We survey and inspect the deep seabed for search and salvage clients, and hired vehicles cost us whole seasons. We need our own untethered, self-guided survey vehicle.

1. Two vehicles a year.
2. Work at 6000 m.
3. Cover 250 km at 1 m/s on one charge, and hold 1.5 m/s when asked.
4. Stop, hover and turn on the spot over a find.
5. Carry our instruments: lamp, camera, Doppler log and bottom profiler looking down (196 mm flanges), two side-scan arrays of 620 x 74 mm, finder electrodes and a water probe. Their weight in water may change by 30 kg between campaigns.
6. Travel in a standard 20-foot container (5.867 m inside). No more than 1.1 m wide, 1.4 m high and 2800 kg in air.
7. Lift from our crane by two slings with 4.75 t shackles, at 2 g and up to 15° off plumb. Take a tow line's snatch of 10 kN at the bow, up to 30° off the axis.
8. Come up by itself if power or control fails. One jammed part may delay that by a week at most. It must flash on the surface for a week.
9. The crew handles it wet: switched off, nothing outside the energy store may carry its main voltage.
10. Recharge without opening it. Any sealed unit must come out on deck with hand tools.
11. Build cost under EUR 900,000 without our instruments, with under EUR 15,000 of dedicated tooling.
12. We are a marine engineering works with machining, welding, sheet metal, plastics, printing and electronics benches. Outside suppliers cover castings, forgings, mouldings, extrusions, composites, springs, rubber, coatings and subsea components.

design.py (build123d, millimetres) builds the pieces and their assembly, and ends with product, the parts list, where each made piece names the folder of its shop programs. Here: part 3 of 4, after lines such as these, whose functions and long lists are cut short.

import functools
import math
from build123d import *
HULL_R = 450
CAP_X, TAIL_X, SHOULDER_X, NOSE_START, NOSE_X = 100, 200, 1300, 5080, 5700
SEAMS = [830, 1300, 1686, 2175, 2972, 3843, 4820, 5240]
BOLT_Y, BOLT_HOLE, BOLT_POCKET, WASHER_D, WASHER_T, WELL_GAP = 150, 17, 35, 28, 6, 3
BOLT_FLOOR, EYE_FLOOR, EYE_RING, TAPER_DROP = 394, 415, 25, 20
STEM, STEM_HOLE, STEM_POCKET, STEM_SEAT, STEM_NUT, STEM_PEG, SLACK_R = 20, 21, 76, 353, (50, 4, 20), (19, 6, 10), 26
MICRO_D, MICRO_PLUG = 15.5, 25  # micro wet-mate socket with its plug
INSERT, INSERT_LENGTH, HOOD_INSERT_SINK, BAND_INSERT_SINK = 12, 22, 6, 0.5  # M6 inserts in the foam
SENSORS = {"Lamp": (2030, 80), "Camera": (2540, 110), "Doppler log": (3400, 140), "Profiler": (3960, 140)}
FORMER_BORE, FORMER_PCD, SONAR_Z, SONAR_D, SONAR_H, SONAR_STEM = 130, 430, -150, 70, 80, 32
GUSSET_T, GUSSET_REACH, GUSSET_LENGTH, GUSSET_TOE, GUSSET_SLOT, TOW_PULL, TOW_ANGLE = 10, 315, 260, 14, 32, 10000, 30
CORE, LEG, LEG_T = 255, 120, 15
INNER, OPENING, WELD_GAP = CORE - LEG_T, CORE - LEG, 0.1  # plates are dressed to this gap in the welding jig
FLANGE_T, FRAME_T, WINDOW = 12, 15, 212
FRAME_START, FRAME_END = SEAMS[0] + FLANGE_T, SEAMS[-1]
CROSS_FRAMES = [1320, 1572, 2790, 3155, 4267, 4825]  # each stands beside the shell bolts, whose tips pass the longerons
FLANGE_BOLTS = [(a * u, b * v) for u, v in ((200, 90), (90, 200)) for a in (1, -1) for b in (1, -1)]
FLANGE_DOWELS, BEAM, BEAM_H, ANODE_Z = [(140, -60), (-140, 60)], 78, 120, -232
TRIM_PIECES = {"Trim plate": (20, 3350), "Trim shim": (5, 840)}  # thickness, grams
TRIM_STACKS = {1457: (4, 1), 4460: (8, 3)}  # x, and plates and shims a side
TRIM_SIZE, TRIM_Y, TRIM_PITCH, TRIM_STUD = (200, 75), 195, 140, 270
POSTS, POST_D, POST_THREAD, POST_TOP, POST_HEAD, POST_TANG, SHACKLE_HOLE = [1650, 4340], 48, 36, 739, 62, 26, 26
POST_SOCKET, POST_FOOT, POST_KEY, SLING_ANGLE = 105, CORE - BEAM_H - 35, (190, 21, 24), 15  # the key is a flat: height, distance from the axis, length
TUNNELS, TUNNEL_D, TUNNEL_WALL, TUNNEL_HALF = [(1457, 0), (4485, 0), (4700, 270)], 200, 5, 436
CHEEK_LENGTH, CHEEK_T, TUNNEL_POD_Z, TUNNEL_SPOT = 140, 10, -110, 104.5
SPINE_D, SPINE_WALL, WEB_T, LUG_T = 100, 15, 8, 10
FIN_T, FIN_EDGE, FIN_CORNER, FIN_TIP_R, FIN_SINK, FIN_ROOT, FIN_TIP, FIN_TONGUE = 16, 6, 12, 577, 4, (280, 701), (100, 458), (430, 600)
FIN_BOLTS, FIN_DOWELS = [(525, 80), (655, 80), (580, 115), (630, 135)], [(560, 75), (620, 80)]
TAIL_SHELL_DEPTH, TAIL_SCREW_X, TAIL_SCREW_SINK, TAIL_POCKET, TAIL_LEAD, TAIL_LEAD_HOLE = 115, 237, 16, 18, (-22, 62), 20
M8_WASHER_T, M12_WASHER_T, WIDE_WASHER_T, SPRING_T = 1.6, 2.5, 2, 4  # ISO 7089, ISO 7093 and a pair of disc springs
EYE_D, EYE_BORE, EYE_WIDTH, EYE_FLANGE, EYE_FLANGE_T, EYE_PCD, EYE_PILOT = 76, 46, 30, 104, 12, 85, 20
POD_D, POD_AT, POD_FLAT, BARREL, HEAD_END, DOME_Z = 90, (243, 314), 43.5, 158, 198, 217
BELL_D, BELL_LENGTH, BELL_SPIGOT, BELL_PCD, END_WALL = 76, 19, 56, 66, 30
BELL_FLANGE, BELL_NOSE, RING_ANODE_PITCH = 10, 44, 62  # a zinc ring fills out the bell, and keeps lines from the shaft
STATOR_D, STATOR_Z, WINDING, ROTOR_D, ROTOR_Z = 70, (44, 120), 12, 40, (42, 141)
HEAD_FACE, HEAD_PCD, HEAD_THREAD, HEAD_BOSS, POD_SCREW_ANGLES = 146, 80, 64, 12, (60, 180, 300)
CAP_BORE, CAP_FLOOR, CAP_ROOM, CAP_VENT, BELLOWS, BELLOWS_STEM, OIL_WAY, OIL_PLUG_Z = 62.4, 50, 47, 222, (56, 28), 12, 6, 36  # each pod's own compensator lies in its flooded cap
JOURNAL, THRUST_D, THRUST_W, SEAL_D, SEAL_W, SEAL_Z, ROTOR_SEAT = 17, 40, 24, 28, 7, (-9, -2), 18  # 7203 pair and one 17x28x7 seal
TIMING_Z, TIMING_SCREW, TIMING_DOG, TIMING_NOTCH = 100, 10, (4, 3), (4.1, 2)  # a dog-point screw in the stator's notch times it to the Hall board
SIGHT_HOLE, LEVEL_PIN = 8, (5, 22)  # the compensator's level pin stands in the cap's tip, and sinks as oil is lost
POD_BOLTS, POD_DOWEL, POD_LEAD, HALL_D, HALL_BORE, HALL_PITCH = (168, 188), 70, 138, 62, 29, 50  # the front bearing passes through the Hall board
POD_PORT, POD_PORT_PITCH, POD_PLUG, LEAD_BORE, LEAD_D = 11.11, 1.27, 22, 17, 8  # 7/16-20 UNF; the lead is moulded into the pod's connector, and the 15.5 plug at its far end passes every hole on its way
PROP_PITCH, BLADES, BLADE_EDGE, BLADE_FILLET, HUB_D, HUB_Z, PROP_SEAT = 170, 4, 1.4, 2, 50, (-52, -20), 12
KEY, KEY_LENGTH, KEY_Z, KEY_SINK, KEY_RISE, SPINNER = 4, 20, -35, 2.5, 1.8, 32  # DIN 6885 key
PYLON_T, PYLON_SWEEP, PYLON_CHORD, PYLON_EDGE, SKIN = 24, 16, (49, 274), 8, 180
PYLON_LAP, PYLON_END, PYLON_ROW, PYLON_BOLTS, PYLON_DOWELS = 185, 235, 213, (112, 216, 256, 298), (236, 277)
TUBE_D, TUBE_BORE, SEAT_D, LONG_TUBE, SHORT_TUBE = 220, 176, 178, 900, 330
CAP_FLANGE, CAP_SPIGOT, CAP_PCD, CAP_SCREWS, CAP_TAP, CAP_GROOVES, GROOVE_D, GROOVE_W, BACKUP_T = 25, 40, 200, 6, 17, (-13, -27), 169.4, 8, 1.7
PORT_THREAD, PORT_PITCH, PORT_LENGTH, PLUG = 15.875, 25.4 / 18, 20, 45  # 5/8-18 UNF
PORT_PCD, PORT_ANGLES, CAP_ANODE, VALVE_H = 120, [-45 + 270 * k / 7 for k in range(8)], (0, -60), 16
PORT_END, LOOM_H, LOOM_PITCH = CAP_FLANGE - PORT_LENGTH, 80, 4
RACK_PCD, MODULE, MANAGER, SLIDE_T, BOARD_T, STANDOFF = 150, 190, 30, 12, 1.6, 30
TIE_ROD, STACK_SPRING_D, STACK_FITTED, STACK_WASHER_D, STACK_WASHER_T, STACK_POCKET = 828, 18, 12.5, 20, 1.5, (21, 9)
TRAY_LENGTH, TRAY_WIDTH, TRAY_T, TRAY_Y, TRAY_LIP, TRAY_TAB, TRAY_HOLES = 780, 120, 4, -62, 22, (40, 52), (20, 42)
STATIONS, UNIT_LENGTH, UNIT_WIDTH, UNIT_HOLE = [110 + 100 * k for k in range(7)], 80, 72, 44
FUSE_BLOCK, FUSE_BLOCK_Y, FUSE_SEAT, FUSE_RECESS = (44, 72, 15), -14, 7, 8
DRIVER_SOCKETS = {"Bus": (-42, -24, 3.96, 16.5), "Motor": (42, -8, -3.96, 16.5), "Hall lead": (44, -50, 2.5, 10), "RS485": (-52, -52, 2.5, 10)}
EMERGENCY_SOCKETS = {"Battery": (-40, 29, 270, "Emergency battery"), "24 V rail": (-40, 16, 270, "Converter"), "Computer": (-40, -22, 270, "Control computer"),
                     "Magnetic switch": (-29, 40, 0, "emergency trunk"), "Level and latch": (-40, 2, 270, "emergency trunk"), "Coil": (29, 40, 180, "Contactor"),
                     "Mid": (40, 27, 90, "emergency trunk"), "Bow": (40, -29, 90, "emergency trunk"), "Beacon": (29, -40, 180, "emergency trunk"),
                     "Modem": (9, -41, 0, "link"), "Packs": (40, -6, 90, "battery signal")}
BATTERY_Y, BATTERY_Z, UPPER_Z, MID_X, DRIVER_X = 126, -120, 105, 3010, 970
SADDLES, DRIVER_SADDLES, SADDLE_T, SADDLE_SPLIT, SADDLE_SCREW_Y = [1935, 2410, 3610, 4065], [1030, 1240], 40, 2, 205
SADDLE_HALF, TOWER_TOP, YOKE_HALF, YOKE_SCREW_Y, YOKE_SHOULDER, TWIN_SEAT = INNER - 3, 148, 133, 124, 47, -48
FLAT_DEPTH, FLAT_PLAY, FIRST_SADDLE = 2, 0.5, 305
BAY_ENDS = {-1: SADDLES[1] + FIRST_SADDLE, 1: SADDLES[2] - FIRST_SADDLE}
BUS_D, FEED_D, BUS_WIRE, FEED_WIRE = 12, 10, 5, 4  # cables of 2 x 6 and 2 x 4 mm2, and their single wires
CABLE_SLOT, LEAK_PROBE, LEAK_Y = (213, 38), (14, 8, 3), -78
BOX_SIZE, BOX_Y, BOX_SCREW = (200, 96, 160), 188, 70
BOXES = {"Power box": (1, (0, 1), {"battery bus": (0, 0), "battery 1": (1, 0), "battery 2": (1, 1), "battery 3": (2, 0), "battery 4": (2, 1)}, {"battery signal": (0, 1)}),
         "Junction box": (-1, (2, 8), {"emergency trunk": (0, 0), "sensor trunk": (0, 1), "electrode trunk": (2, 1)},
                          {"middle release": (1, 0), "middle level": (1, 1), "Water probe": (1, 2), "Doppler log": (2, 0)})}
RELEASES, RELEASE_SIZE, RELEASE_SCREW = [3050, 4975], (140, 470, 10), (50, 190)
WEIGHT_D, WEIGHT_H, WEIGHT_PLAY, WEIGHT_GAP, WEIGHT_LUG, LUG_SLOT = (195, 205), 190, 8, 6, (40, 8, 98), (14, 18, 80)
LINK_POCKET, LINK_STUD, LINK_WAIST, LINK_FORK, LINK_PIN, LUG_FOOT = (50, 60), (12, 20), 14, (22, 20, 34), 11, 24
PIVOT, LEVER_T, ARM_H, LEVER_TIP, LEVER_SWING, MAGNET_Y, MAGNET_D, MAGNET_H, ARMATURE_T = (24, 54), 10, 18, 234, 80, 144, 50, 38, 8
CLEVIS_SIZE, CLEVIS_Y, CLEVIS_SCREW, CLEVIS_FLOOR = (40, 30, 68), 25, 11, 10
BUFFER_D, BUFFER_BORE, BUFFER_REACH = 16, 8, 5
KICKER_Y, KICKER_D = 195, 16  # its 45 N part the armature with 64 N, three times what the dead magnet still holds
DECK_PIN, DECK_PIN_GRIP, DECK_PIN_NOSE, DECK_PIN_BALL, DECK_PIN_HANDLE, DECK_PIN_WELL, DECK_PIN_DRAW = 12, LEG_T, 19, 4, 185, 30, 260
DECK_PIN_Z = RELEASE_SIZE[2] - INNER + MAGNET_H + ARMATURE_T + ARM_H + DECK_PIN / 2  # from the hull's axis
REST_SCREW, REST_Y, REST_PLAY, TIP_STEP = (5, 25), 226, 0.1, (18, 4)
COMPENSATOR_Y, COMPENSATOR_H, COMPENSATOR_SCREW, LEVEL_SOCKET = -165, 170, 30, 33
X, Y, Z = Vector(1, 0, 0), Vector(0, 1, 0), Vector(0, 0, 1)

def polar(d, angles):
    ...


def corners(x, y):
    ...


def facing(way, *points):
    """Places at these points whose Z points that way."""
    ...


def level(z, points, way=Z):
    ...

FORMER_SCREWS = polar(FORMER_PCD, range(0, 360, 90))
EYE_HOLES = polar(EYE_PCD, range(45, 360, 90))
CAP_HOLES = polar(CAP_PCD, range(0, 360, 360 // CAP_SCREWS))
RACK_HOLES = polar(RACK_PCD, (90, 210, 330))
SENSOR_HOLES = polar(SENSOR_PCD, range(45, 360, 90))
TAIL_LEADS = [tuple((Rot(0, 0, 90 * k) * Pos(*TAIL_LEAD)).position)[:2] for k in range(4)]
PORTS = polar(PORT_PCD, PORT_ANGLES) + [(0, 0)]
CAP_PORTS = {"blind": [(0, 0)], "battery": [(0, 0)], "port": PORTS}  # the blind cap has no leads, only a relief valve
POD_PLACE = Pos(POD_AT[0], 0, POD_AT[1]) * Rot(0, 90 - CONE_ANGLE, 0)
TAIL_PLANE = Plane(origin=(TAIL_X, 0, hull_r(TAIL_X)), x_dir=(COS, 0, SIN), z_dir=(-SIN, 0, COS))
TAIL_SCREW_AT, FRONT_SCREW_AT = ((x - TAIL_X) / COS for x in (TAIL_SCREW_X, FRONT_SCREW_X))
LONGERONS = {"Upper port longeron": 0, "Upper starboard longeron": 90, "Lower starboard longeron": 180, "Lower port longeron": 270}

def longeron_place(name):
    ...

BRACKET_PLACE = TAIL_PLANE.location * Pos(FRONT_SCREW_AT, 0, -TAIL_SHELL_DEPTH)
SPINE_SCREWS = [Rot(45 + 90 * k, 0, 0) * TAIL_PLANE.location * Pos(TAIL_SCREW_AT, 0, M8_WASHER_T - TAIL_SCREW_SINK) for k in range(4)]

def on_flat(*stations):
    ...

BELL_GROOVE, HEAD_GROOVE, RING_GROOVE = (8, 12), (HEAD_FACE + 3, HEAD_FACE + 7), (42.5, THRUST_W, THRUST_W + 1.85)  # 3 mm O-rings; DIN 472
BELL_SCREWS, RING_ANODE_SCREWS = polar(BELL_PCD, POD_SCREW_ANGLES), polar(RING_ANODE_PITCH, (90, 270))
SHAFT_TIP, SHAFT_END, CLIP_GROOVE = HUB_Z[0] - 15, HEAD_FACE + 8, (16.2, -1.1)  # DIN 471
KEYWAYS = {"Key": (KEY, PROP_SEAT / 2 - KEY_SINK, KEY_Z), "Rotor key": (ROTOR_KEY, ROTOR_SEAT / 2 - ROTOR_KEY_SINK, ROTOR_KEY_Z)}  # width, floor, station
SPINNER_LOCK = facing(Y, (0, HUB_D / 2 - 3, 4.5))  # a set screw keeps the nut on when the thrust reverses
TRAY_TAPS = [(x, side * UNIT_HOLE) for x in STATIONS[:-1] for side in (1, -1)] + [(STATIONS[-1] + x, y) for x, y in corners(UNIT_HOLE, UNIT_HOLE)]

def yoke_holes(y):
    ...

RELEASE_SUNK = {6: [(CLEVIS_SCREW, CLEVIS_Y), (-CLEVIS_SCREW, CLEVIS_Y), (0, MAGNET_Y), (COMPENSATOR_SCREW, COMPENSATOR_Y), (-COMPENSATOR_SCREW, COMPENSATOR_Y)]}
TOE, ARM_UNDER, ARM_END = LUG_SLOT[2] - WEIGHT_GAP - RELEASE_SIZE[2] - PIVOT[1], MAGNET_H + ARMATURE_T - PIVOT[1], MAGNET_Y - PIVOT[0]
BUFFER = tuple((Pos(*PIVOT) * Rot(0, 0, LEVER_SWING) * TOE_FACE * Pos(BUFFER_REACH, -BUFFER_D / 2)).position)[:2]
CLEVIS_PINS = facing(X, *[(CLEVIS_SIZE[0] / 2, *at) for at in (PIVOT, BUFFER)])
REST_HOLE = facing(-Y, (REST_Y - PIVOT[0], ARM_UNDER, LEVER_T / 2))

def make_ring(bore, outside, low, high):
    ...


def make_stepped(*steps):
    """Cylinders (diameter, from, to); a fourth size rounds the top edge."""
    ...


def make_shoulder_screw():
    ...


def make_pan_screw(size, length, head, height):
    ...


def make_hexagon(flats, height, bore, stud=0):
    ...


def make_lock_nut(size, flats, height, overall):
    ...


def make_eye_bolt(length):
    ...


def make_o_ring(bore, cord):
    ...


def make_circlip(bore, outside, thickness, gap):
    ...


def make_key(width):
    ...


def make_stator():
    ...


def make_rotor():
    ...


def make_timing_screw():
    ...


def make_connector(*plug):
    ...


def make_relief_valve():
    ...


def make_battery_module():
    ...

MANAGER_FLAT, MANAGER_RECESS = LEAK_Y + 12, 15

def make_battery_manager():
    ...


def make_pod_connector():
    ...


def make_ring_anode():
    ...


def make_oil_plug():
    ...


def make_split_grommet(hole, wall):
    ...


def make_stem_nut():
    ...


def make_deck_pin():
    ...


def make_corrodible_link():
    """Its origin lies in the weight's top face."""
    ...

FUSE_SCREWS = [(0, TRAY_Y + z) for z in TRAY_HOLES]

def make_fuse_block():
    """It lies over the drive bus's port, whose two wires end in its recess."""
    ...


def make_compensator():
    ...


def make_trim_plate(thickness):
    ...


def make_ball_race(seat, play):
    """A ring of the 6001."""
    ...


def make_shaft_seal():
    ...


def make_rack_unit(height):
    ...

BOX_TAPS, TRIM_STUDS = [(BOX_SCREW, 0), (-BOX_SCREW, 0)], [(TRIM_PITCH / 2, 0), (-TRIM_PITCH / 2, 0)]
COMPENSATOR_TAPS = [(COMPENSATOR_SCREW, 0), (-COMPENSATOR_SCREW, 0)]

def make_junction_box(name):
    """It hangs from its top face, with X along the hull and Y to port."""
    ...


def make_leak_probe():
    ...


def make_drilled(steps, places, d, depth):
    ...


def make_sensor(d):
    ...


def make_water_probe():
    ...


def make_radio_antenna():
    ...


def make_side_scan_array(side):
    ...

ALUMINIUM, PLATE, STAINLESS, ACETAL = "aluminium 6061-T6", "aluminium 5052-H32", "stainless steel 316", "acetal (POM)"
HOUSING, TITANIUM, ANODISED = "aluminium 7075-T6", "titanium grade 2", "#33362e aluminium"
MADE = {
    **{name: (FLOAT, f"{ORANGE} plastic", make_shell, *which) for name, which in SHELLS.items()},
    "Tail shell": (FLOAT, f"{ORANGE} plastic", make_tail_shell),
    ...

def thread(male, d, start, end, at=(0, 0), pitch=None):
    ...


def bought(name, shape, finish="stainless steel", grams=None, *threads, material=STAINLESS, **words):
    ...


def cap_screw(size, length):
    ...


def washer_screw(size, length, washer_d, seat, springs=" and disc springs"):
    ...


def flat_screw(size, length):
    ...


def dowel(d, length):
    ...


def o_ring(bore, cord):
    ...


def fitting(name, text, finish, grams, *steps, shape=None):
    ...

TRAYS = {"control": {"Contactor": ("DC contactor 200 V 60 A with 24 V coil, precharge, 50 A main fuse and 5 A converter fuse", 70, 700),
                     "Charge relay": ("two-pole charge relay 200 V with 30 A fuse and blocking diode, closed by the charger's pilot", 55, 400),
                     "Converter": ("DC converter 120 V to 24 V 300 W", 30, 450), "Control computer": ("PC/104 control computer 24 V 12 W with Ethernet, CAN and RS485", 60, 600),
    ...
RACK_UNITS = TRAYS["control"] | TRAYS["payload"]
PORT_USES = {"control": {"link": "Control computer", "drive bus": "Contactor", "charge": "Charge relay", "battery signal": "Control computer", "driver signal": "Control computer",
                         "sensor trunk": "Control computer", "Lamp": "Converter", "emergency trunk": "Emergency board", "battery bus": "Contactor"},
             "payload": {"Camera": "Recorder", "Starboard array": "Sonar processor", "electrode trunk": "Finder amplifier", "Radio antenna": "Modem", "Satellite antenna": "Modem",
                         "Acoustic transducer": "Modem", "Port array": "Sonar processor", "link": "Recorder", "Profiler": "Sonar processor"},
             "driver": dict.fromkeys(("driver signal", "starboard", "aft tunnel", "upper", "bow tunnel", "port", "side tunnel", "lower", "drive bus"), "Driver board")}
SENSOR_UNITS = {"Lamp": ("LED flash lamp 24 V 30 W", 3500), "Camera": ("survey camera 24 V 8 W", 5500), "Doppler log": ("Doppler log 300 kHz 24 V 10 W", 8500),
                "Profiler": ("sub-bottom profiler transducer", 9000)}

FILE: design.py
@functools.cache
def bought_parts():
    """Bought pieces: their entry in the parts list, and their shape."""
    motor, pair = "frameless brushless motor 70 x 76 for oil, 8 poles, with timing notch and keyway, 120 V 630 W, 5 N m, 8 N m peak, 1200 rpm", "7203 angular-contact bearing pair, back to back, 17x40x24"
    magnet = "potted holding solenoid with self-aligning armature plate, nickel-plated faces and latch contact, 24 V 6 W 400 N"
    bolts = {"Shell bolt": BOLT_FLOOR - INNER, "Shell bolt short": BOLT_FLOOR - TAPER_DROP - INNER}
    eyes = {"Eye bolt": EYE_FLOOR - INNER, "Eye bolt short": EYE_FLOOR - TAPER_DROP - INNER}
    return {
        **{n: washer_screw(10, v + WASHER_T, WASHER_D, WASHER_T) for n, v in bolts.items()},
        "Washer screw M8x70": washer_screw(8, 70, 16, M8_WASHER_T, ""), "Sprung screw M8x70": washer_screw(8, 70, 16, M8_WASHER_T + SPRING_T),
        "Sprung screw M8x120": washer_screw(8, 120, WASHER_D, WIDE_WASHER_T + SPRING_T), "Washer screw M12x100": washer_screw(12, 100, 24, M12_WASHER_T + SPRING_T),
        **{n: bought(f"A4 long-shank eye bolt M10x{v} with captive washer and disc springs", make_eye_bolt(v), "stainless steel", None, thread(True, 10, 32 - v, -v)) for n, v in eyes.items()},
        "Screw M4x8": cap_screw(4, 8), "Screw M4x16": cap_screw(4, 16), "Screw M4x25": cap_screw(4, 25), "Screw M4x45": cap_screw(4, 45), "Screw M6x12": cap_screw(6, 12), "Screw M6x16": cap_screw(6, 16),
        "Screw M6x40": cap_screw(6, 40), "Screw M10x30": cap_screw(10, 30),
        "Screw M8x25": cap_screw(8, 25), "Screw M8x30": cap_screw(8, 30), "Screw M8x35": cap_screw(8, 35), "Screw M8x80": cap_screw(8, 80), "Screw M8x130": cap_screw(8, 130),
        "Screw M8x160": cap_screw(8, 160), "Screw M10x25": cap_screw(10, 25),
        "Flat screw M4x16": flat_screw(4, 16), "Flat screw M6x20": flat_screw(6, 20), "Flat screw M8x16": flat_screw(8, 16), "Flat screw M8x25": flat_screw(8, 25), "Flat screw M8x30": flat_screw(8, 30),
        "Flat screw M10x35": flat_screw(10, 35), "Screw M10x200": cap_screw(10, 200),
        "Pan screw M3x8": bought("ISO7045 M3x8", make_pan_screw(3, 8, 5.6, 2.4)), "Button screw M6x25": bought("ISO7380 M6x25", make_pan_screw(6, 25, 10.5, 3.3)),
        "Set screw": bought("ISO4026 M6x20", make_stepped((6, -20, 0))), "Tie rod": bought(f"ROD M8x{TIE_ROD}", make_stepped((8, -TIE_ROD, 0))),
        "Trim stud": bought(f"ROD M8x{TRIM_STUD}", make_stepped((8, -TRIM_STUD, 0))),
        "Timing screw": bought(f"A4 dog-point set screw ISO 4028 M6x{TIMING_SCREW} with thread sealant", make_timing_screw(), "stainless steel", None, thread(True, 6, 0, TIMING_DOG[1] - TIMING_SCREW)),
        "Lock nut M6": bought("ISO7040 M6", make_lock_nut(6, 10, 5.2, 7)), "Lock nut M8": bought("ISO7040 M8", make_lock_nut(8, 13, 6.8, 9.2)),
        "Wide washer": bought("A4 wide washer ISO 7093 M8", make_ring(8.4, 24, 0, WIDE_WASHER_T)), "Washer M8": bought(f"A4 washer DIN 522 8.4x{STACK_WASHER_D}x{STACK_WASHER_T}", make_ring(8.4, STACK_WASHER_D, 0, STACK_WASHER_T)),
        "Disc spring stack": bought(f"13 stainless disc springs DIN 2093 {STACK_SPRING_D}x8.2x0.7 in series, 16.25 mm free, 425 N as fitted", make_ring(8.2, STACK_SPRING_D, 0, STACK_FITTED),
                                    "stainless steel", 14, material="stainless spring steel 301"),
        "Lock screw": bought("ISO4026 M4x16", make_stepped((4, -16, 0))), "Post screw": bought("ISO4026 M10x16", make_stepped((10, -16, 0))),
        **{n: bought(f"split grommet {LEAD_D} x {hole}, NBR", make_split_grommet(hole, wall), "black rubber", material="rubber NBR")
           for n, hole, wall in (("Grommet", LEAD_BORE, TUNNEL_WALL), ("Flange grommet", TAIL_LEAD_HOLE, FLANGE_T))},
        "Insert": bought("A4 screw-in insert M6, M12 outside, 22 long, set in epoxy", make_ring(6, INSERT, -INSERT_LENGTH, 0), "stainless steel", None,
                         thread(True, INSERT, 0, -INSERT_LENGTH), thread(False, 6, 0, -INSERT_LENGTH)),
        "Stem nut": bought("A4 self-locking nut M20 with captive wide washer and disc spring", make_stem_nut(), "stainless steel", None, thread(False, STEM, 0, sum(STEM_NUT[1:]))),
        "Post nut": bought("A4 low self-locking hexagon nut M36x3", make_hexagon(55, 28, POST_THREAD), "stainless steel", None, thread(False, POST_THREAD, 0, 28, pitch=3)),
        "Standoff": bought(f"brass standoff M4x{STANDOFF}, male and female", make_hexagon(7, STANDOFF, 4, 6), "brass", 7, thread(True, 4, 0, -6), thread(False, 4, STANDOFF, STANDOFF - 8), material="brass C360"),
        "Dowel 6x12": dowel(6, 12), "Dowel 6x16": dowel(6, 16), "Dowel 6x24": dowel(6, 24), "Dowel 10x24": dowel(10, 24),
        "Lever screw": bought("A4 shoulder screw ISO 7379 8x40, M6", make_shoulder_screw(), "stainless steel", None, thread(True, 6, -CLEVIS_SIZE[0], -CLEVIS_SIZE[0] - 11)),
        "Lever buffer": bought(f"polyurethane buffer sleeve {BUFFER_BORE} x {BUFFER_D} x {LEVER_T}, 90 Shore A", make_ring(BUFFER_BORE, BUFFER_D, -LEVER_T / 2, LEVER_T / 2), "black rubber", material="TPU"),
        "Rest screw": bought("ISO4026 M{}x{}".format(*REST_SCREW), make_stepped((REST_SCREW[0], -REST_SCREW[1], 0))), "Rest nut": bought("ISO4032 M5", make_hexagon(8, 4.7, REST_SCREW[0])),
        "Bell O-ring": o_ring(51, 3), "Head O-ring": o_ring(65, 3),
        "Cap O-ring": bought("O-ring AS568-363, 164.47 x 5.33, NBR 70", make_o_ring(GROOVE_D, 5.3), "black rubber", material="rubber NBR"),
        "Backup ring": bought("backup ring for O-ring AS568-363, NBR 90", make_ring(GROOVE_D, SEAT_D, 0, BACKUP_T), "black rubber", material="rubber NBR"),
        "Stator": bought(motor, make_stator(), "copper", 1650, material="electrical steel M270-35A"),
        "Rotor": bought(motor, make_rotor(), "blackened steel", 750, material="steel C45"),
        "Thrust inner ring": bought(pair, make_ring(JOURNAL, 25, 0, THRUST_W), "steel", 50, material="bearing steel 100Cr6"),
        "Thrust outer ring": bought(pair, make_ring(25.1, THRUST_D, 0, THRUST_W), "steel", 80, material="bearing steel 100Cr6"),
        "Front inner ring": bought("BEARING 6001", make_ball_race(12, 0), "steel", material="bearing steel 100Cr6"),
        "Front outer ring": bought("BEARING 6001", make_ball_race(28, 0.05), "steel", material="bearing steel 100Cr6"),
        "Shaft seal": bought("rotary shaft seal 17x28x7 for 5 bar, FKM, with stainless spring", make_shaft_seal(), "black rubber", 6, material="rubber FKM"),
        "Shaft circlip": bought("circlip DIN 471 17x1", make_circlip(CLIP_GROOVE[0], 21, 1, 2), flexible=True, material="stainless spring steel 301"),
        "Bell circlip": bought("circlip DIN 472 40x1.75", make_circlip(35, RING_GROOVE[0], 1.75, 9), flexible=True, material="stainless spring steel 301"),
        **{n: bought(f"parallel key DIN 6885 A {width}x{width}x{KEY_LENGTH}", make_key(width)) for n, (width, *_) in KEYWAYS.items()},
        "Pod connector": bought("penetrator 7/16-20 with face seal, moulded lead and keyed 15.5 plug: three cores of 10 A, five screened for signals, 300 V, 6000 m", make_pod_connector(), "black rubber", 45,
                                thread(True, POD_PORT, 0, -8, pitch=POD_PORT_PITCH), material=TITANIUM),
        "Pod compensator": bought("spring-loaded oil compensator 40 ml, 0.3 bar, nitrile diaphragm, with level pin, bleed valve in its tip, and sealed M12x1 stem",
                                  make_drilled([(BELLOWS_STEM, -10, 0), (BELLOWS[0], 0, BELLOWS[1], 2), (LEVEL_PIN[0], BELLOWS[1], BELLOWS[1] + LEVEL_PIN[1], 1)], facing(-Z, (0, 0, -10)), OIL_WAY, 12),
                                  "#3a4048 plastic", 70, thread(True, BELLOWS_STEM, 0, -10, pitch=1), material=ACETAL),
        "Oil plug": bought("A4 flush oil fill valve M8x1 with check ball and thread sealant", make_oil_plug(), "stainless steel", None, thread(True, 8, 0, -8, pitch=1)),
        "Pod anode": bought("zinc ring anode 76 x 44.5 x 9", make_ring_anode(), "#33362e zinc", 185, material="zinc"),
        "Connector": bought("wet-mate bulkhead connector 5/8-18 with face seal and keyed plug, 600 V 50 A, 6000 m", make_connector(), "black rubber", 160, thread(True, PORT_THREAD, 0, -PORT_LENGTH, pitch=PORT_PITCH),
                            material=TITANIUM),  # one shell with power, signal or coaxial inserts
        "Motor socket": bought("micro wet-mate bulkhead socket 5/8-18 with face seal and snap-on locking sleeve, for a 15.5 plug of eight poles, 300 V 10 A, 6000 m", make_connector(22, MICRO_D), "black rubber", 110,
                               thread(True, PORT_THREAD, 0, -PORT_LENGTH, pitch=PORT_PITCH), material=TITANIUM),
        "Fuse block": bought("DC fuse block 250 V 60 A with seven 16 A fuses and a return bar", make_fuse_block(), "#30343a plastic", 80, material="PBT-GF30 V0"),
        "Relief valve": bought("pressure relief valve and vacuum test port 5/8-18 with face seal, opens outward at 0.7 bar, 6000 m", make_relief_valve(), "titanium", 50,
                               thread(True, PORT_THREAD, 0, -PORT_LENGTH, pitch=PORT_PITCH), material=TITANIUM),
        "Battery module": bought("lithium-ion module 29.6 V 1.9 kWh with 40 A fuse, protection, thermistor, monitor and stacking contacts", make_battery_module(), "#27508f plastic", 11000, material="ABS V0"),
        "Battery manager": bought("battery manager 150 V with two-pole contactor (24 V 1 W coil), 25 A fuse, cell, thermistor, insulation and leak monitor, and CAN", make_battery_manager(), "#30343a plastic", 800,
                                  material="ABS V0"),
        **{n: bought(text, make_rack_unit(height), "#30343a aluminium", grams, material=ALUMINIUM) for n, (text, height, grams) in RACK_UNITS.items()},
        **{n: bought(f"{text}, 6000 m", make_sensor(SENSORS[n][1]), "#30343a titanium", grams, material=TITANIUM) for n, (text, grams) in SENSOR_UNITS.items()},
        **{n: bought(f"oil-filled junction box {rating} with fill and bleed valves, and wet-mate sockets and plugs: {sockets}", make_junction_box(n), "#3a4048 plastic", grams,
                     *[thread(False, 8, 0, -20, at) for at in BOX_TAPS], material=ACETAL)
           for n, rating, sockets, grams in (("Power box", "300 V 100 A", "five of 50 A, one micro, and a hose coupling", 4600), ("Junction box", "60 V 10 A", "three of 16 poles, 14 micro", 4400))},
        "Leak probe": bought("self-adhesive leak probe", make_leak_probe(), "#d8d2bc plastic", 1, material="FR4"),
        "Compensator": bought("spring-loaded oil compensator 0.8 l, 0.5 bar, nitrile diaphragm, with level switch, wet-mate socket and plug", make_compensator(),
                              "#3a4048 plastic", 1900, *[thread(False, 6, 0, 14, at) for at in COMPENSATOR_TAPS], material=ACETAL),
        "Release magnet": bought(magnet, make_drilled([(MAGNET_D, 0, MAGNET_H)], level(0, [(0, 0)], -Z), 6, 14), "blackened steel", 480, thread(False, 6, 0, 14), material="stainless steel 430"),
        "Armature": bought(magnet, make_ring(4, MAGNET_D, 0, ARMATURE_T), "stainless steel", 120, thread(False, 4, 0, ARMATURE_T), material="stainless steel 430"),
        "Kicker": bought("A4 spring plunger M16, 10 mm stroke, 45 N", make_stepped((KICKER_D, -RELEASE_SIZE[2], MAGNET_H), (7.5, MAGNET_H, MAGNET_H + ARMATURE_T, 3)), "stainless steel", 60,
                         thread(True, KICKER_D, -RELEASE_SIZE[2], MAGNET_H)),
        "Deck pin": bought(f"A4 self-locking ball-lock pin {DECK_PIN}, grip {DECK_PIN_GRIP}, with long nose and long handle", make_deck_pin(), "#c0281e paint", 320),
        "Corrodible link": bought("galvanic timed release, 5 days, 5 kN: magnesium waist between an insulated fork and M12 stud", make_corrodible_link(), "stainless steel", 130,
                                  thread(True, LINK_STUD[0], -LINK_POCKET[1], -LINK_POCKET[1] - LINK_STUD[1])),
        **{n: bought(f"coated lead trim plate {grams / 1000} kg with two holes", make_trim_plate(thickness), "#666a70 paint", grams, material="lead") for n, (thickness, grams) in TRIM_PIECES.items()},
        "Anode": bought("zinc anode 36 x 30 with M8 stud", make_stepped((8, -14, 0), (36, 0, 30, 6)), "zinc", 210, thread(True, 8, 0, -14), material="zinc"),
        "Cap anode": bought("zinc anode 40 x 16 with M8 stud", make_stepped((8, -14, 0), (40, 0, VALVE_H, 4)), "zinc", 145, thread(True, 8, 0, -14), material="zinc"),
        **fitting("Acoustic transducer", "acoustic modem transducer", "#eee6dc plastic", 1400, (78, 0, 142, 36)),
        **fitting("Satellite antenna", "satellite antenna", "white plastic", 350, (74, 0, 17, 6)),
        **fitting("Water probe", "conductivity and temperature probe 24 V 1 W", "#56655c titanium", 1700, shape=make_water_probe()),
        **fitting("Magnetic switch", "magnetic main switch 24 V 3 A", "white plastic", 300, (50, 0, 16), (24, 16, 52, 8)),
        **fitting("Beacon", "strobe beacon 24 V 2 W with pressure switch and its own primary cell for ten days", "white plastic", 600, (90, 0, 16), (66, 16, 56, 28)),
        **fitting("Depth sensor", "pressure sensor 700 bar 24 V", "#d8d8d0 titanium", 500, (80, 0, 14), (30, 14, 18)),
        **fitting("Radio antenna", "folding radio antenna", "#a89c84 titanium", 750, shape=make_radio_antenna()),
        **fitting("Electrode", "finder electrode", "#c9c08a brass", 650, (60, 0, 22, 8), (32, 22, 34, 8)),
        **fitting("Charge socket", "charge socket with dummy plug, 300 V 30 A on three poles each way, and a pilot pair", "black rubber", 450, (50, 0, 12), (30, 12, 44, 5)),
        "Obstacle sonar": bought("obstacle sonar 24 V 5 W, 6000 m, M20 stem with wet-mate socket and plug", make_stepped((MICRO_D, -SONAR_STEM - MICRO_PLUG, -SONAR_STEM), (STEM, -SONAR_STEM, 0), (SONAR_D, 0, SONAR_H, 8)),
                                 "black plastic", 700, thread(True, STEM, 0, -SONAR_STEM), material=TITANIUM),
        **{f"{side} array": bought(f"two-frequency side-scan array, {side.lower()}, 6000 m, with wet-mate socket and plug", make_side_scan_array(sign), "#7d8878 plastic", 6500, material="PVC") for side, sign in (("Starboard", -1), ("Port", 1))},
    }


@functools.cache
def piece(name):
    return MADE[name][2](*MADE[name][3:]) if name in MADE else bought_parts()[name][1]


def folder(name):
    return name.lower().replace(" ", "_")


# ---- Assembly. Places count from the hull's axis; AFLOAT lifts them to the product's frame.

AFLOAT = Pos(0, 0, HULL_R)
ALONG = Plane.YZ.location  # Z forward, Y up
ASTERN = Plane(origin=(0, 0, 0), x_dir=-Y, z_dir=-X).location
UPRIGHT = Rot(90, 0, 0)  # a flat piece's Y becomes the radius
places, bodies, joins, joints, stops, drives, cables, order = {}, {"hull": []}, [], [], [], [], [], []


def way_in(place, way):
    return [round(v, 5) for v in (place * Pos(way)).position - place.position]


def point(place, *at):
    return (place * Pos(*at)).position


def world(at):
    return [round(v, 3) for v in point(AFLOAT, at)]

def lay(name, place, body=None):
    places.setdefault(name, []).append(place)
    copy = f"{name}-{len(places[name])}"
    if body:
        bodies.setdefault(body, []).append(copy)
    return copy


def step(steps, copies, frame, *moves, **words):
    """The copies come in against these moves, which are given in the frame."""
    way = {"path": [way_in(frame, m) for m in moves]} if len(moves) > 1 else {"from": way_in(frame, moves[0].normalized()), "travel": round(moves[0].length, 1)} if moves else {}
    steps.append({"put": list(copies), **way, **words})


def put(steps, name, where, *moves, body=None):
    """Lays one copy, or a list of copies that come the same way; the moves are given in the piece's own frame."""
    spots = where if isinstance(where, list) else [where]
    copies = [lay(name, place, body) for place in spots]
    step(steps, copies, spots[0], *moves)
    return copies if isinstance(where, list) else copies[0]


def screws(steps, name, frame, spots):
    """Every screw into metal takes a removable threadlocker."""
    return put(steps, name, [frame * p for p in spots], Z * (8 - piece(name).bounding_box().min.Z))


def group(steps, name, inner, frame, *moves, **words):
    steps.append({"group": name, "steps": inner})
    step(steps, [f"@{name}"], frame, *moves, **words)


def join(kind, ones, others):
    joins.extend([a, b, kind] for a in ([ones] if isinstance(ones, str) else ones) for b in ([others] if isinstance(others, str) else others))


def run(d, *points, frame=Pos(), finish="black rubber", turns=()):
    """A cable along straight runs, with bends of a little over three diameters; it may begin with turns of slack."""
    p = [point(frame, Vector(q)) for q in points]
    ways = [(b - a).normalized() for a, b in zip(p, p[1:])]
    through = [*turns, (p[0], ways[0])]
    for corner, a, b in zip(p[1:], ways, ways[1:]):
        lead = 3.3 * d * math.tan(math.radians(a.get_angle(b)) / 2)
        through += [(corner - a * lead, a), (corner + b * lead, b)] if lead > 0.5 else [(corner, a)]
    through.append((p[-1], ways[-1]))
    kept = [now for now, last in zip(through, [None, *through]) if not last or (now[0] - last[0]).length > 1]
    cables.append({"d": d, "finish": finish, "through": [["hull", world(at), [round(v, 4) for v in way]] for at, way in kept]})


def weld_frame():
    steps, spot = [], {name: longeron_place(name) for name in LONGERONS}
    beams = {"Lower port longeron": put(steps, "Lower port longeron", spot["Lower port longeron"])}
    plates = put(steps, "Cross frame", [Pos(x, 0, 0) * ALONG for x in CROSS_FRAMES], Vector(-100, 100, 0))
    plates += [put(steps, name, Pos(x, 0, 0) * ALONG, Vector(-100, 100, 0)) for name, x in (("Aft bulkhead", FRAME_START), ("Front bulkhead", FRAME_END - FRAME_T))]
    beams |= {name: put(steps, name, spot[name], Vector(0, -150, -150)) for name in list(LONGERONS)[2::-1]}
    join("weld", list(beams.values()), plates)  # TIG fillets; seams under a shell, the nose former or the tail flange are dressed flush
    beside = lambda place: next(beams[n] for n, p in spot.items() if p.position.Y * place.position.Y > 0 and p.position.Z * place.position.Z > 0)
    join("weld", put(steps, "Lift beam", [place * Pos(0, 0, CORE) for place in POST_PLACES], -Z * 200, Y * 520), [beams[n] for n in beams if "Upper" in n])
    join("weld", put(steps, "Sensor plate", [Pos(x, 0, -CORE) for x, _ in SENSORS.values()], -Z * 50), [beams[n] for n in beams if "Lower" in n])
    for place in TUNNEL_PLACES:
        cheeks = []
        for tilt, turn in corners(90, 90):
            cheek = place * Rot(90 - tilt, 0, 90 - turn) * Pos(0, 0, CORE - CHEEK_T)
            cheeks.append(put(steps, "Tunnel cheek", cheek, Z * 50))
            join("weld", cheeks[-1], beside(cheek * Pos(OPENING, 0, 0)))
        join("weld", put(steps, "Tunnel liner", place, Z * 2 * TUNNEL_HALF), cheeks)
    post = put(steps, "Nose post", Pos(FRAME_END, 0, 0) * ALONG, Z * 50)
    join("weld", post, plates[-1])
    for turn in DIAGONALS:
        join("weld", put(steps, "Nose gusset", Pos(FRAME_END, 0, 0) * turn * UPRIGHT * Pos(0, 0, -GUSSET_T / 2), Vector(50, 50, 0)), [post, plates[-1]])
    order.extend(steps)


POST_PLACES = [Pos(x, 0, 0) * Rot(0, 0, 180 * (x > MID_X)) for x in POSTS]  # their set screws face amidships
CAPS = {"control": Pos(BAY_ENDS[-1], 0, UPPER_Z) * ALONG, "payload": Pos(BAY_ENDS[1], 0, UPPER_Z) * ASTERN, "driver": Pos(DRIVER_X, 0, 0) * ASTERN}
TUNNEL_PLACES = [Pos(x, 0, 0) * Rot(angle, 0, 0) * Rot(0, 0, -90 if angle else 90) for x, angle in TUNNELS]
QUARTERS = [Rot(90 * k, 0, 0) for k in range(4)]
DIAGONALS = [Rot(45 + 90 * k, 0, 0) for k in range(4)]


def fit_posts():
    for at in POST_PLACES:
        put(order, "Lifting post", at, Z * (BEAM_H + 50))
        put(order, "Post nut", at * Pos(0, 0, CORE - BEAM_H) * Rot(180, 0, 0), Z * 50)
        step(order, [lay("Post screw", at * facing(X, (POST_KEY[1] + 16, 0, POST_KEY[0]))[0])], at, X * 60, Z * 150)


def fit_tail_frame():
    steps, at = [], Pos(SEAMS[0], 0, 0) * ALONG
    flange = put(steps, "Tail flange", at)
    spine = put(steps, "Spine", Pos(), -X * 50)
    join("weld", spine, flange)
    for turn in DIAGONALS:
        join("weld", put(steps, "Fin lug", turn * UPRIGHT * Pos(0, 0, FIN_T / 2), Y * 50), spine)
        join("weld", put(steps, "Tail bracket", turn * BRACKET_PLACE, -X * 30), flange)
    for turn in QUARTERS:
        join("weld", put(steps, "Tail web", turn * UPRIGHT * Pos(0, 0, -WEB_T / 2), Y * 400), [spine, flange])
    join("press", put(steps, "Dowel 10x24", [at * p for p in level(0, FLANGE_DOWELS)], Z * 30), flange)
    group(order, "tail frame", steps, Pos(), -X * 100)
    for y, z in FLANGE_BOLTS:  # each comes in through the nearest opening between the longerons, and is driven along the empty hull
        put(order, "Screw M10x25", Pos(FRAME_START + FRAME_T, y, z) * ALONG, Z * 33, (Y * math.copysign(120, z) if abs(z) > abs(y) else X * math.copysign(120, y)))
    join("press", put(order, "Flange grommet", [Pos(FRAME_START, y, z) * ALONG for y, z in TAIL_LEADS], Z * 30, Y * 300), flange)


def fit_fins():
    for k, turn in enumerate(DIAGONALS, 1):
        flat = turn * UPRIGHT
        join("press", put(order, "Dowel 6x24", [flat * p for p in level(FIN_T / 2 + LUG_T - 1, FIN_DOWELS, -Z)], Z * 30), f"Fin lug-{k}")
        put(order, "Fin", flat, -Z * 20, Y * 400)
        put(order, "Wide washer", [flat * p for p in level(-FIN_T / 2, FIN_BOLTS, -Z)], Z * 10)
        screws(order, "Screw M8x30", flat, level(-FIN_T / 2 - WIDE_WASHER_T, FIN_BOLTS, -Z))


def build_thruster(name, at, hand, mount):
    """The steps that build one thruster on its pylon or strut, through which its lead is threaded. Its oil is read at the cap's tip and topped up at the valve behind the pylon."""
    body, steps, spindle, bell, head = f"{name} propeller", [], [], [], []
    keys = {key: at * Pos(floor, 0, z) * Rot(0, 90, 0) for key, (_, floor, z) in KEYWAYS.items()}
    shaft = put(spindle, "Propeller shaft", at, body=body)
    pair = [lay("Thrust inner ring", at, body), lay("Thrust outer ring", at)]
    step(spindle, pair, at, -Z * 100)
    join("snap", put(spindle, "Shaft circlip", at * Pos(0, 0, -1), -Z * 75, body=body), shaft)
    housing = put(bell, "Pod bell", at)
    # The lip faces the oil, which stands 0.3 bar over the sea at any depth; that is all the seal bears.
    join("press", put(bell, "Shaft seal", at * Pos(0, 0, SEAL_Z[0]), Z * 50), housing)
    put(bell, "Bell O-ring", at * Pos(0, 0, sum(BELL_GROOVE) / 2), Z * 25)
    group(bell, f"{name} spindle", spindle, at, Z * 100)
    join("snap", put(bell, "Bell circlip", at * Pos(0, 0, THRUST_W), Z * 140), housing)
    put(bell, "Rotor key", keys["Rotor key"], Z * 10, body=body)
    rotor = put(bell, "Rotor", at, Z * 120, body=body)
    join("glue", rotor, shaft)  # oil-proof retaining compound
    front = [lay("Front inner ring", at * Pos(0, 0, HEAD_FACE), body), lay("Front outer ring", at * Pos(0, 0, HEAD_FACE))]
    step(bell, front, at, Z * 20)
    put(head, "Pod head", at)
    put(head, "Head O-ring", at * Pos(0, 0, sum(HEAD_GROOVE) / 2), -Z * 15)
    put(head, "Hall board", at * Pos(0, 0, HEAD_FACE) * Rot(180, 0, 0), Z * 20)
    screws(head, "Pan screw M3x8", at, level(HEAD_FACE - BOARD_T, polar(HALL_PITCH, (90, 270)), -Z))
    join("press", [pair[0], front[0]], shaft)
    barrel = put(steps, "Pod barrel", at)
    stator = put(steps, "Stator", at, Z * 135)
    join("glue", stator, barrel)
    screws(steps, "Timing screw", at, facing(X, (STATOR_D / 2 - TIMING_NOTCH[1] + 0.2 + TIMING_SCREW, 0, TIMING_Z)))
    group(steps, f"{name} bell", bell, at, -Z * 160)
    screws(steps, "Screw M4x16", at, level(4.5 - BELL_FLANGE, BELL_SCREWS, -Z))
    put(steps, "Pod anode", at * Pos(0, 0, -BELL_FLANGE) * Rot(180, 0, 0), Z * 65)
    screws(steps, "Flat screw M4x16", at, level(-BELL_LENGTH, RING_ANODE_SCREWS, -Z))
    screws(steps, "Pod connector", at, on_flat(POD_LEAD))
    group(steps, f"{name} head", head, at, Z * 30)
    screws(steps, "Screw M4x45", at, level(HEAD_END - 4.5, polar(HEAD_PCD, POD_SCREW_ANGLES)))
    screws(steps, "Pod compensator", at, [Pos(0, 0, HEAD_END + HEAD_BOSS)])
    screws(steps, "Oil plug", at, on_flat(OIL_PLUG_Z))
    put(steps, "Pod cap", at * Pos(0, 0, HEAD_END), Z * 70)
    put(steps, "Key", keys["Key"], Z * 10, body=body)
    put(steps, "Right propeller" if hand > 0 else "Left propeller", at * Pos(0, 0, sum(HUB_Z) / 2), -Z * 55, body=body)
    nut = at * Pos(0, 0, HUB_Z[0]) * Rot(180, 0, 0)
    put(steps, "Spinner", nut, Z * 25, body=body)
    put(steps, "Lock screw", nut * SPINNER_LOCK[0] * Pos(0, 0, -1), Z * 22, body=body)
    join("press", put(steps, "Dowel 6x12", at * on_flat(POD_DOWEL)[0] * Pos(0, 0, -5), Z * 15), barrel)
    put(steps, mount, at, X * 65)
    joints.append({"name": body, "type": "hinge", "on": "hull", "moves": body, "at": world(at.position), "axis": way_in(at, Z * hand)})
    drives.append({"joint": body, "by": [stator, rotor], "rated": 5, "peak": 8, "speed": 1200 * 6})
    for y in (-2.5, 0, 2.5):  # three phases of 0.75 mm2
        run(1.9, (POD_FLAT - 8, y, POD_LEAD - 1), (30, y, POD_LEAD - 1), (25, y, STATOR_Z[1] + WINDING), frame=at, finish="blue plastic")
    run(2.5, (POD_FLAT - 8, 0, POD_LEAD + 2), (31, 0, POD_LEAD + 2), (26, 0, HEAD_FACE - BOARD_T), frame=at, finish="grey plastic")
    return steps


STERN = {"upper": 1, "starboard": -1, "lower": 1, "port": -1}
HOVER = {"aft tunnel": 1, "bow tunnel": -1, "side tunnel": 1}


def fit_thrusters():
    for k, (turn, (name, hand)) in enumerate(zip(QUARTERS, STERN.items()), 1):
        at = turn * POD_PLACE
        steps = build_thruster(name, at, hand, "Pylon")
        screws(steps, "Screw M8x160", at, facing(X, *[(PYLON_LAP, 0, z) for z in POD_BOLTS]))
        join("press", put(order, "Dowel 6x16", [at * p for p in facing(Y, *[(PYLON_ROW, -WEB_T / 2, z) for z in PYLON_DOWELS])], Z * 20), f"Tail web-{k}")
        group(order, f"{name} thruster", steps, at, Y * 20, -X * 300)
        screws(order, "Flat screw M8x16", at, facing(Y, *[(PYLON_ROW, PYLON_T / 2, z) for z in PYLON_BOLTS]))
    for place, (name, hand) in zip(TUNNEL_PLACES, HOVER.items()):
        at = place * Pos(0, 0, TUNNEL_POD_Z)
        group(order, f"{name} thruster", build_thruster(name, at, hand, "Tunnel strut"), at, Z * 650)
        screws(order, "Screw M8x80", at, facing(X, *[(TUNNEL_SPOT, 0, z) for z in POD_BOLTS]))
        grommet = put(order, "Grommet", at * facing(X, (TUNNEL_D / 2 + TUNNEL_WALL, 0, POD_LEAD))[0], Z * 12)
        join("press", grommet, f"Tunnel liner-{len(places['Grommet'])}")


def port_of(bay, use):
    return PORTS[list(PORT_USES[bay]).index(use)]


def cap_steps(kind, at, alarm=None, motors=()):
    """A cap with its seals and connectors. A rack's cap has a leak probe, whose lead goes to the port of the alarm or to the battery manager."""
    steps = []
    cap = put(steps, f"{kind} cap", at)
    if kind == "Blind":
        screws(steps, "Cap anode", at, level(CAP_FLANGE, [CAP_ANODE]))
    else:
        join("glue", put(steps, "Leak probe", at * Pos(0, LEAK_Y, -CAP_SPIGOT), -Z * 10), cap)
        z = -CAP_SPIGOT - 8
        onward = [(alarm[0], TRAY_Y - 8, z), (alarm[0], alarm[1] - 5, z), (alarm[0], alarm[1] - 5, PORT_END)] if alarm else [(0, MANAGER_FLAT, z)]
        run(1.2, (0, LEAK_Y, -CAP_SPIGOT - LEAK_PROBE[2]), (0, LEAK_Y, z), *onward, frame=at, finish="grey plastic")
    for z in CAP_GROOVES:
        put(steps, "Backup ring", at * Pos(0, 0, z - GROOVE_W / 2), -Z * 40)
        put(steps, "Cap O-ring", at * Pos(0, 0, z + BACKUP_T / 2), -Z * 40)
    screws(steps, "Relief valve" if kind == "Blind" else "Connector", at, level(CAP_FLANGE, [port for port in CAP_PORTS[kind.lower()] if port not in motors]))
    if motors:
        screws(steps, "Motor socket", at, level(CAP_FLANGE, motors))
    return steps


def close_housing(name, at, tube, rack):
    """Slides the rack, fully wired on its cap, into a tube, and shuts the far end."""
    steps, length = [], MADE[tube][3]
    end = at * Pos(0, 0, -length) * Rot(0, 180, 0)
    copy = put(steps, tube, at * Pos(0, 0, -length))
    for cap, inner, travel, word in ((at, rack, length, "rack"), (end, cap_steps("Blind", end), 50, "far cap")):
        group(steps, f"{name} {word}", inner, cap, Z * travel)
        screws(steps, "Screw M6x40", cap, level(CAP_FLANGE, CAP_HOLES))
    return steps, copy


def battery_rack(at):
    steps, first = cap_steps("Battery", at), -CAP_SPIGOT - MANAGER
    end = first - 4 * MODULE - SLIDE_T
    put(steps, "Tie rod", [at * p for p in level(11 - CAP_SPIGOT, RACK_HOLES)], -Z * 20)
    put(steps, "Battery manager", at * Pos(0, 0, -CAP_SPIGOT), -Z * LONG_TUBE)
    for k in range(4):
        put(steps, "Battery module", at * Pos(0, 0, first - k * MODULE), -Z * (4 - k) * (MODULE + 30))
    put(steps, "Slide disc", at * Pos(0, 0, end), -Z * 40)
    for name, rise in (("Washer M8", 0), ("Disc spring stack", STACK_WASHER_T), ("Lock nut M8", STACK_WASHER_T + STACK_FITTED)):
        put(steps, name, [at * p for p in level(end + STACK_POCKET[1] - rise, RACK_HOLES, -Z)], Z * 30)
    for x, y, finish in ((3, -2, "red plastic"), (-3, -2, "black plastic"), (0, 3.5, "grey plastic")):  # both poles; coil, CAN and alarm
        run(FEED_WIRE, (x, y, PORT_END), (x, y, -CAP_SPIGOT - MANAGER_RECESS), frame=at, finish=finish)
    return steps


def tray_rack(bay):
    at, units = CAPS[bay], list(TRAYS[bay])
    steps = cap_steps("Port", at, port_of(bay, "emergency trunk" if bay == "control" else "link"))
    tray = at * Plane(origin=(0, TRAY_Y, -CAP_SPIGOT), x_dir=-Z, z_dir=Y).location
    put(steps, "Tray", tray, X * 30)
    screws(steps, "Screw M6x12", tray, facing(X, *[(TRAY_T, 0, z) for z in TRAY_HOLES]))
    put(steps, "Slide disc", at * Pos(0, 0, -CAP_SPIGOT - TRAY_LENGTH - SLIDE_T), -Z * 30)
    screws(steps, "Screw M6x16", tray, facing(-X, *[(TRAY_LENGTH - TRAY_T, 0, z) for z in TRAY_HOLES]))
    for name, x in zip(units, STATIONS):
        put(steps, name, tray * Pos(x, 0, TRAY_T), Z * 60)
    screws(steps, "Screw M4x8", tray, level(TRAY_T + 3, TRAY_TAPS[:2 * len(units)]))
    colours = {-12: "red plastic", 0: "black plastic", 12: "grey plastic"}
    for unit, a, b in zip(units, STATIONS, STATIONS[1:len(units)]):
        for y, finish in colours.items():
            run(FEED_WIRE if unit == "Contactor" and y <= 0 else 3, (a + UNIT_LENGTH / 2, y, 20), (b - UNIT_LENGTH / 2, y, 20), frame=tray, finish=finish)
    top_of, along = lambda unit: TRAY_Y + TRAY_T + RACK_UNITS[unit][1], lambda unit: -CAP_SPIGOT - STATIONS[units.index(unit)]
    for (x, y), (use, unit) in zip(PORTS, PORT_USES[bay].items()):
        wire = {"battery bus": BUS_WIRE, "drive bus": BUS_WIRE, "charge": FEED_WIRE}.get(use)
        for d, shift, finish in [(wire, Y * 3, "red plastic"), (wire, -Y * 3, "black plastic")] if wire else [(5, Vector(), "black rubber")]:
            if (x, y) == (0, 0):
                run(d, (x, y, PORT_END), (x, y, along(unit) + UNIT_LENGTH / 2), frame=at * Pos(shift), finish=finish)
            elif unit in units:  # to the unit's lid or flank
                reach = UNIT_WIDTH / 2 - 8 * (y > top_of(unit))
                end = Vector(max(-reach, min(x, reach)), min(y, top_of(unit)), along(unit))
                shift = shift if y < top_of(unit) else X * shift.Y
                run(d, (x, y, PORT_END), (x, y, end.Z + 10 + math.dist((x, y), (end.X, end.Y))), end, frame=at * Pos(shift), finish=finish)
    if bay == "control":
        top, fan, cores = TRAY_T + STANDOFF + BOARD_T, STATIONS[-2] + 25, iter(polar(9, range(0, 360, 72)))
        screws(steps, "Standoff", tray, level(TRAY_T, TRAY_TAPS[-4:]))
        put(steps, "Emergency board", tray * Pos(STATIONS[-1], 0, TRAY_T + STANDOFF), Z * 40)
        screws(steps, "Screw M4x8", tray, level(top, TRAY_TAPS[-4:]))
        for k, (x, y, _, source) in enumerate(EMERGENCY_SOCKETS.values()):  # each lead crosses over the units at its own height
            over = LOOM_H + k * LOOM_PITCH
            if source in units:
                start = [(STATIONS[units.index(source)], y / 2, z) for z in (TRAY_T + RACK_UNITS[source][1], over)]
            else:
                (u, v), (du, dv) = port_of(bay, source), next(cores) if source == "emergency trunk" else (5, 0)
                side, height = -u - du, v + dv - TRAY_Y
                start = [(-CAP_SPIGOT - PORT_END, side, height), (fan - 70, side, height), (fan, side, over)]
            run(2.5, *start, (STATIONS[-1] + x, y, over), (STATIONS[-1] + x, y, top), frame=tray, finish="grey plastic")
    return steps


def driver_rack():
    """Every lead comes from the one cap, through the boards' middle, and is plugged before the next board goes on."""
    at = CAPS["driver"]
    steps = cap_steps("Port", at, port_of("driver", "driver signal"), [port_of("driver", name) for name in STERN | HOVER])
    stack = at * Pos(0, 0, -CAP_SPIGOT) * Rot(0, 180, 0)
    put(steps, "Fuse block", stack, Z * 20)
    screws(steps, "Screw M6x16", stack, level(FUSE_SEAT, FUSE_SCREWS))
    for x, finish in ((3, "red plastic"), (-3, "black plastic")):
        run(BUS_WIRE, (x, 0, -CAP_SPIGOT - PORT_END), (x, 0, FUSE_RECESS), frame=stack, finish=finish)
    for k, name in enumerate(STERN | HOVER):
        foot = k * (STANDOFF + BOARD_T)
        screws(steps, "Standoff", stack, level(foot, RACK_HOLES))
        put(steps, "Driver board", stack * Pos(0, 0, foot + STANDOFF), Z * 30)
        top = foot + STANDOFF + BOARD_T
        wires = [("RS485", 1, "driver signal", 2.5, "grey"), ("Bus", 0, "drive bus", 2.2, "red"), ("Bus", 1, "drive bus", 2.2, "black"),  # 1.3 mm2 from the fuse block
                 *[("Motor", pin, name, 1.9, "blue") for pin in (2, 1, 0)], ("Hall lead", 2, name, 2.5, "grey")]
        for n, (plug, pin, use, d, colour) in enumerate(wires):
            (x, y), (first, row, pitch, height), u, v = port_of("driver", use), DRIVER_SOCKETS[plug], 4 * (n - 3), 4 * (k - 3)
            (dx, dy), = polar(9, [360 / 7 * (n if use == name else k)])
            over, end = top + height + 3.3 * d, first + pin * pitch
            start = [(u, v, FUSE_BLOCK[2])] if plug == "Bus" else [(dx - x, dy + y, -CAP_SPIGOT - PORT_END), (dx - x, dy + y, FUSE_BLOCK[2]), (u, v, STANDOFF - 5)]
            run(d, *start, (u, v, over), (end, row, over), (end, row, top), frame=stack, finish=f"{colour} plastic")
    screws(steps, "Screw M4x8", stack, level(top, RACK_HOLES))
    return steps


def fit_yokes(stations, z, tube):
    for x in stations:
        at = Pos(x, 0, z) * ALONG
        join("clamp", put(order, "Yoke", at, Y * 300), tube)
        screws(order, "Sprung screw M8x70", at, yoke_holes(YOKE_SHOULDER))


def fit_housings():
    for name, stations, lift in (("Lower saddle", SADDLES, 150), ("Driver saddle", DRIVER_SADDLES, 120)):
        put(order, name, [Pos(x, 0, 0) * ALONG for x in stations], Y * lift, -X * 600)
        screws(order, "Flat screw M10x35", Pos(), level(-CORE, [(x, side * SADDLE_SCREW_Y) for x in stations for side in (1, -1)], -Z))
    steps, tube = close_housing("driver", CAPS["driver"], "Short tube", driver_rack())
    group(order, "driver housing", steps, Pos(), Z * (FLAT_DEPTH + 1), -X * 25, Z * 450)
    fit_yokes(DRIVER_SADDLES, 0, tube)
    for side, turn, bay, stations, gap in ((-1, ALONG, "control", SADDLES[1::-1], 1720), (1, ASTERN, "payload", SADDLES[:1:-1], 3200)):
        x, tubes = BAY_ENDS[side], []
        for y in (BATTERY_Y, -BATTERY_Y):
            name, at = f"battery {len(places.get('Battery cap', [])) + 1}", Pos(x, y, BATTERY_Z) * turn
            steps, tube = close_housing(name, at, "Long tube", battery_rack(at))
            group(order, name, steps, Pos(), Z * 200, -Y * y, Z * 320)  # on a hoist, through the top and past the other battery
            tubes.append(tube)
        for station in stations:
            at = Pos(station, 0, 0) * ALONG
            join("clamp", put(order, "Middle saddle", at, Y * 1, Z * (gap - station), -Y * 16, -X * 600), tubes)
            screws(order, "Washer screw M12x100", at, facing(Y, (0, TWIN_SEAT, 0)))
        steps, tube = close_housing(bay, CAPS[bay], "Long tube", tray_rack(bay))
        group(order, f"{bay} housing", steps, Pos(), Z * 320)
        fit_yokes(stations, UPPER_Z, tube)


def fit_release(name, x):
    steps, lever, weight, pin, under, clevis, arm, drop = [], f"{name} release", f"{name} weight", f"{name} deck pin", -RELEASE_SIZE[2], [], [], []
    at = Pos(x, 0, RELEASE_SIZE[2] - INNER)
    put(steps, "Release plate", at)
    put(clevis, "Clevis", at)
    buffer = put(clevis, "Lever buffer", at * Pos(0, *BUFFER) * ALONG, Y * CLEVIS_SIZE[2])
    screws(clevis, "Lever screw", at, facing(-X, (-CLEVIS_SIZE[0] / 2, *BUFFER)))
    put(clevis, "Lock nut M6", at * CLEVIS_PINS[1], Z * 15)
    group(steps, f"{name} clevis", clevis, at, Z * 20)
    magnet = put(steps, "Release magnet", at * Pos(0, MAGNET_Y, 0), Z * 20)
    screws(steps, "Kicker", at, [Pos(0, KICKER_Y, 0)])
    put(steps, "Compensator", at * Pos(0, COMPENSATOR_Y, 0), Z * 20)
    screws(steps, "Flat screw M6x20", at, level(under, RELEASE_SUNK[6], -Z))
    group(order, f"{name} release plate", steps, at, Z * 130, -Y * 600)
    screws(order, "Flat screw M8x25", at, level(under - LEG_T, corners(*RELEASE_SCREW), -Z))
    top, hanger = at * Pos(0, 0, under - WEIGHT_GAP), []
    put(hanger, "Corrodible link", top, body=weight)
    put(hanger, "Weight lug", top * Pos(0, WEIGHT_LUG[1] / 2, 0) * UPRIGHT, Y * 40, body=weight)
    for fastener, way, travel in (("Screw M8x30", Y, 38), ("Lock nut M8", -Y, 15)):
        put(hanger, fastener, top * facing(way, way * LINK_FORK[1] / 2 - Z * LINK_PIN)[0], Z * travel, body=weight)
    put(drop, "Drop weight", top, body=weight)
    group(drop, f"{name} hanger", hanger, at, Z * 90)
    group(order, weight, drop, at, -Z * 310)  # later weights are hung from below, with the lever lifted through the hand hole
    pivot = at * Pos(-LEVER_T / 2, *PIVOT) * ALONG
    stops.append({"joint": lever, "at": LEVER_SWING, "between": [put(arm, "Release lever", pivot, body=lever), buffer]})
    put(arm, "Rest screw", pivot * REST_HOLE[0] * Pos(0, 0, REST_SCREW[1] + REST_PLAY - ARM_H), Z * 30, body=lever)
    put(arm, "Rest nut", pivot * REST_HOLE[0], Z * 15, body=lever)
    armature = put(arm, "Armature", at * Pos(0, MAGNET_Y, MAGNET_H), -Z * 10, body=lever)
    put(arm, "Screw M4x25", pivot * facing(Y, (ARM_END, ARM_UNDER + ARM_H, LEVER_T / 2))[0], Z * 30, body=lever)
    group(order, f"{name} lever", arm, at, Y * 16, Z * 110, Y * 400, turn={"at": world(point(at, 0, *PIVOT)), "axis": [1, 0, 0], "angle": 30})
    screws(order, "Lever screw", at, facing(-X, (-CLEVIS_SIZE[0] / 2, *PIVOT)))
    step(order, [lay("Lock nut M6", at * CLEVIS_PINS[0])], at, X * 15, Z * 150, Y * 400)
    put(order, "Deck pin", facing(Y, (x, CORE, DECK_PIN_Z))[0], Z * (DECK_PIN_GRIP + DECK_PIN_NOSE + 10), body=pin)
    joints.append({"name": pin, "type": "slide", "on": "hull", "moves": pin, "at": world((x, CORE, DECK_PIN_Z)), "axis": [0, 1, 0], "range": [0, DECK_PIN_DRAW], "loose": True})
    joints.append({"name": lever, "type": "hinge", "on": "hull", "moves": lever, "at": world(point(at, 0, *PIVOT)), "axis": [1, 0, 0], "range": [0, LEVER_SWING], "after": {pin: DECK_PIN_DRAW}})
    joints.append({"name": weight, "type": "slide", "on": "hull", "moves": weight, "at": world(at.position), "axis": [0, 0, -1], "range": [0, 320], "after": {pin: DECK_PIN_DRAW, lever: LEVER_SWING},
                   "comes_out": True, "holds_by": "load"})  # it hangs on the lever's toe, then falls free
    # The magnet only holds the lever shut, with 400 N against 140 from weight and kicker; without current these throw it open
    drives.append({"joint": lever, "by": [magnet, armature], "rated": 400 * ARM_END / 1000, "peak": 400 * ARM_END / 1000, "speed": 180})


def fit_equipment():
    for box, (side, *_) in BOXES.items():
        at = Pos(MID_X, side * BOX_Y, INNER)
        put(order, box, at, -Z * 125, Y * side * 200)
        screws(order, "Flat screw M8x30", at, level(LEG_T, BOX_TAPS))
        for x, counts in TRIM_STACKS.items():
            at, top, height = Pos(x, side * TRIM_Y, -INNER), TRIM_STUD - LEG_T, 0
            put(order, "Trim stud", [at * p for p in level(top, TRIM_STUDS)], Z * 25)
            for name in [n for n, count in zip(TRIM_PIECES, counts) for _ in range(count)]:
                put(order, name, at * Pos(0, 0, height), Z * (top + 5 - height), Y * side * 150)
                height += TRIM_PIECES[name][0]
            for name, z in (("Wide washer", height), ("Lock nut M8", height + WIDE_WASHER_T)):
                put(order, name, [at * p for p in level(z, TRIM_STUDS)], Z * (top + 5 - z))
    for x in CROSS_FRAMES:
        fore = x != CROSS_FRAMES[0]
        screws(order, "Anode", Pos(x + FRAME_T * fore, 0, ANODE_Z), facing(X if fore else -X, (0, 0, 0)))
    for name, x in zip(("middle", "bow"), RELEASES):
        fit_release(name, x)
    for name, (x, _) in SENSORS.items():
        at = Pos(x, 0, -CORE) * Rot(180, 0, 0)
        put(order, name, at, Z * 40)
        screws(order, "Screw M8x25", at, level(12, SENSOR_HOLES))


def fit_ends():
    for turn, bolt in zip(DIAGONALS, SPINE_SCREWS):
        put(order, "Tail shell", turn * TAIL_PLANE.location, Z * 750)
        screws(order, "Washer screw M8x70", bolt, [Pos(0, 0, -M8_WASHER_T)])
        screws(order, "Sprung screw M8x120", turn * TAIL_PLANE.location, [Pos(FRONT_SCREW_AT, 0, -TAIL_SCREW_SINK)])
    put(order, "Tail cap", Pos(CAP_X, 0, 0) * ALONG, -Z * 150)
    nose = Pos(FRAME_END, 0, 0) * ALONG
    put(order, "Nose former", nose, Z * 500)
    screws(order, "Screw M10x30", nose, level(FRAME_T, FORMER_SCREWS))
    screws(order, "Obstacle sonar", nose, [Pos(0, SONAR_Z, FRAME_T)])
    put(order, "Nose fairing", nose, Z * 500)
    for at, bolt in ((Pos(CAP_X, 0, 0) * Rot(0, -90, 0), "Screw M8x130"), (Pos(NOSE_X, 0, 0) * Rot(0, 90, 0), "Screw M8x35")):
        put(order, "Towing eye", at, Z * 20)
        screws(order, bolt, at, level(EYE_FLANGE_T, EYE_HOLES))
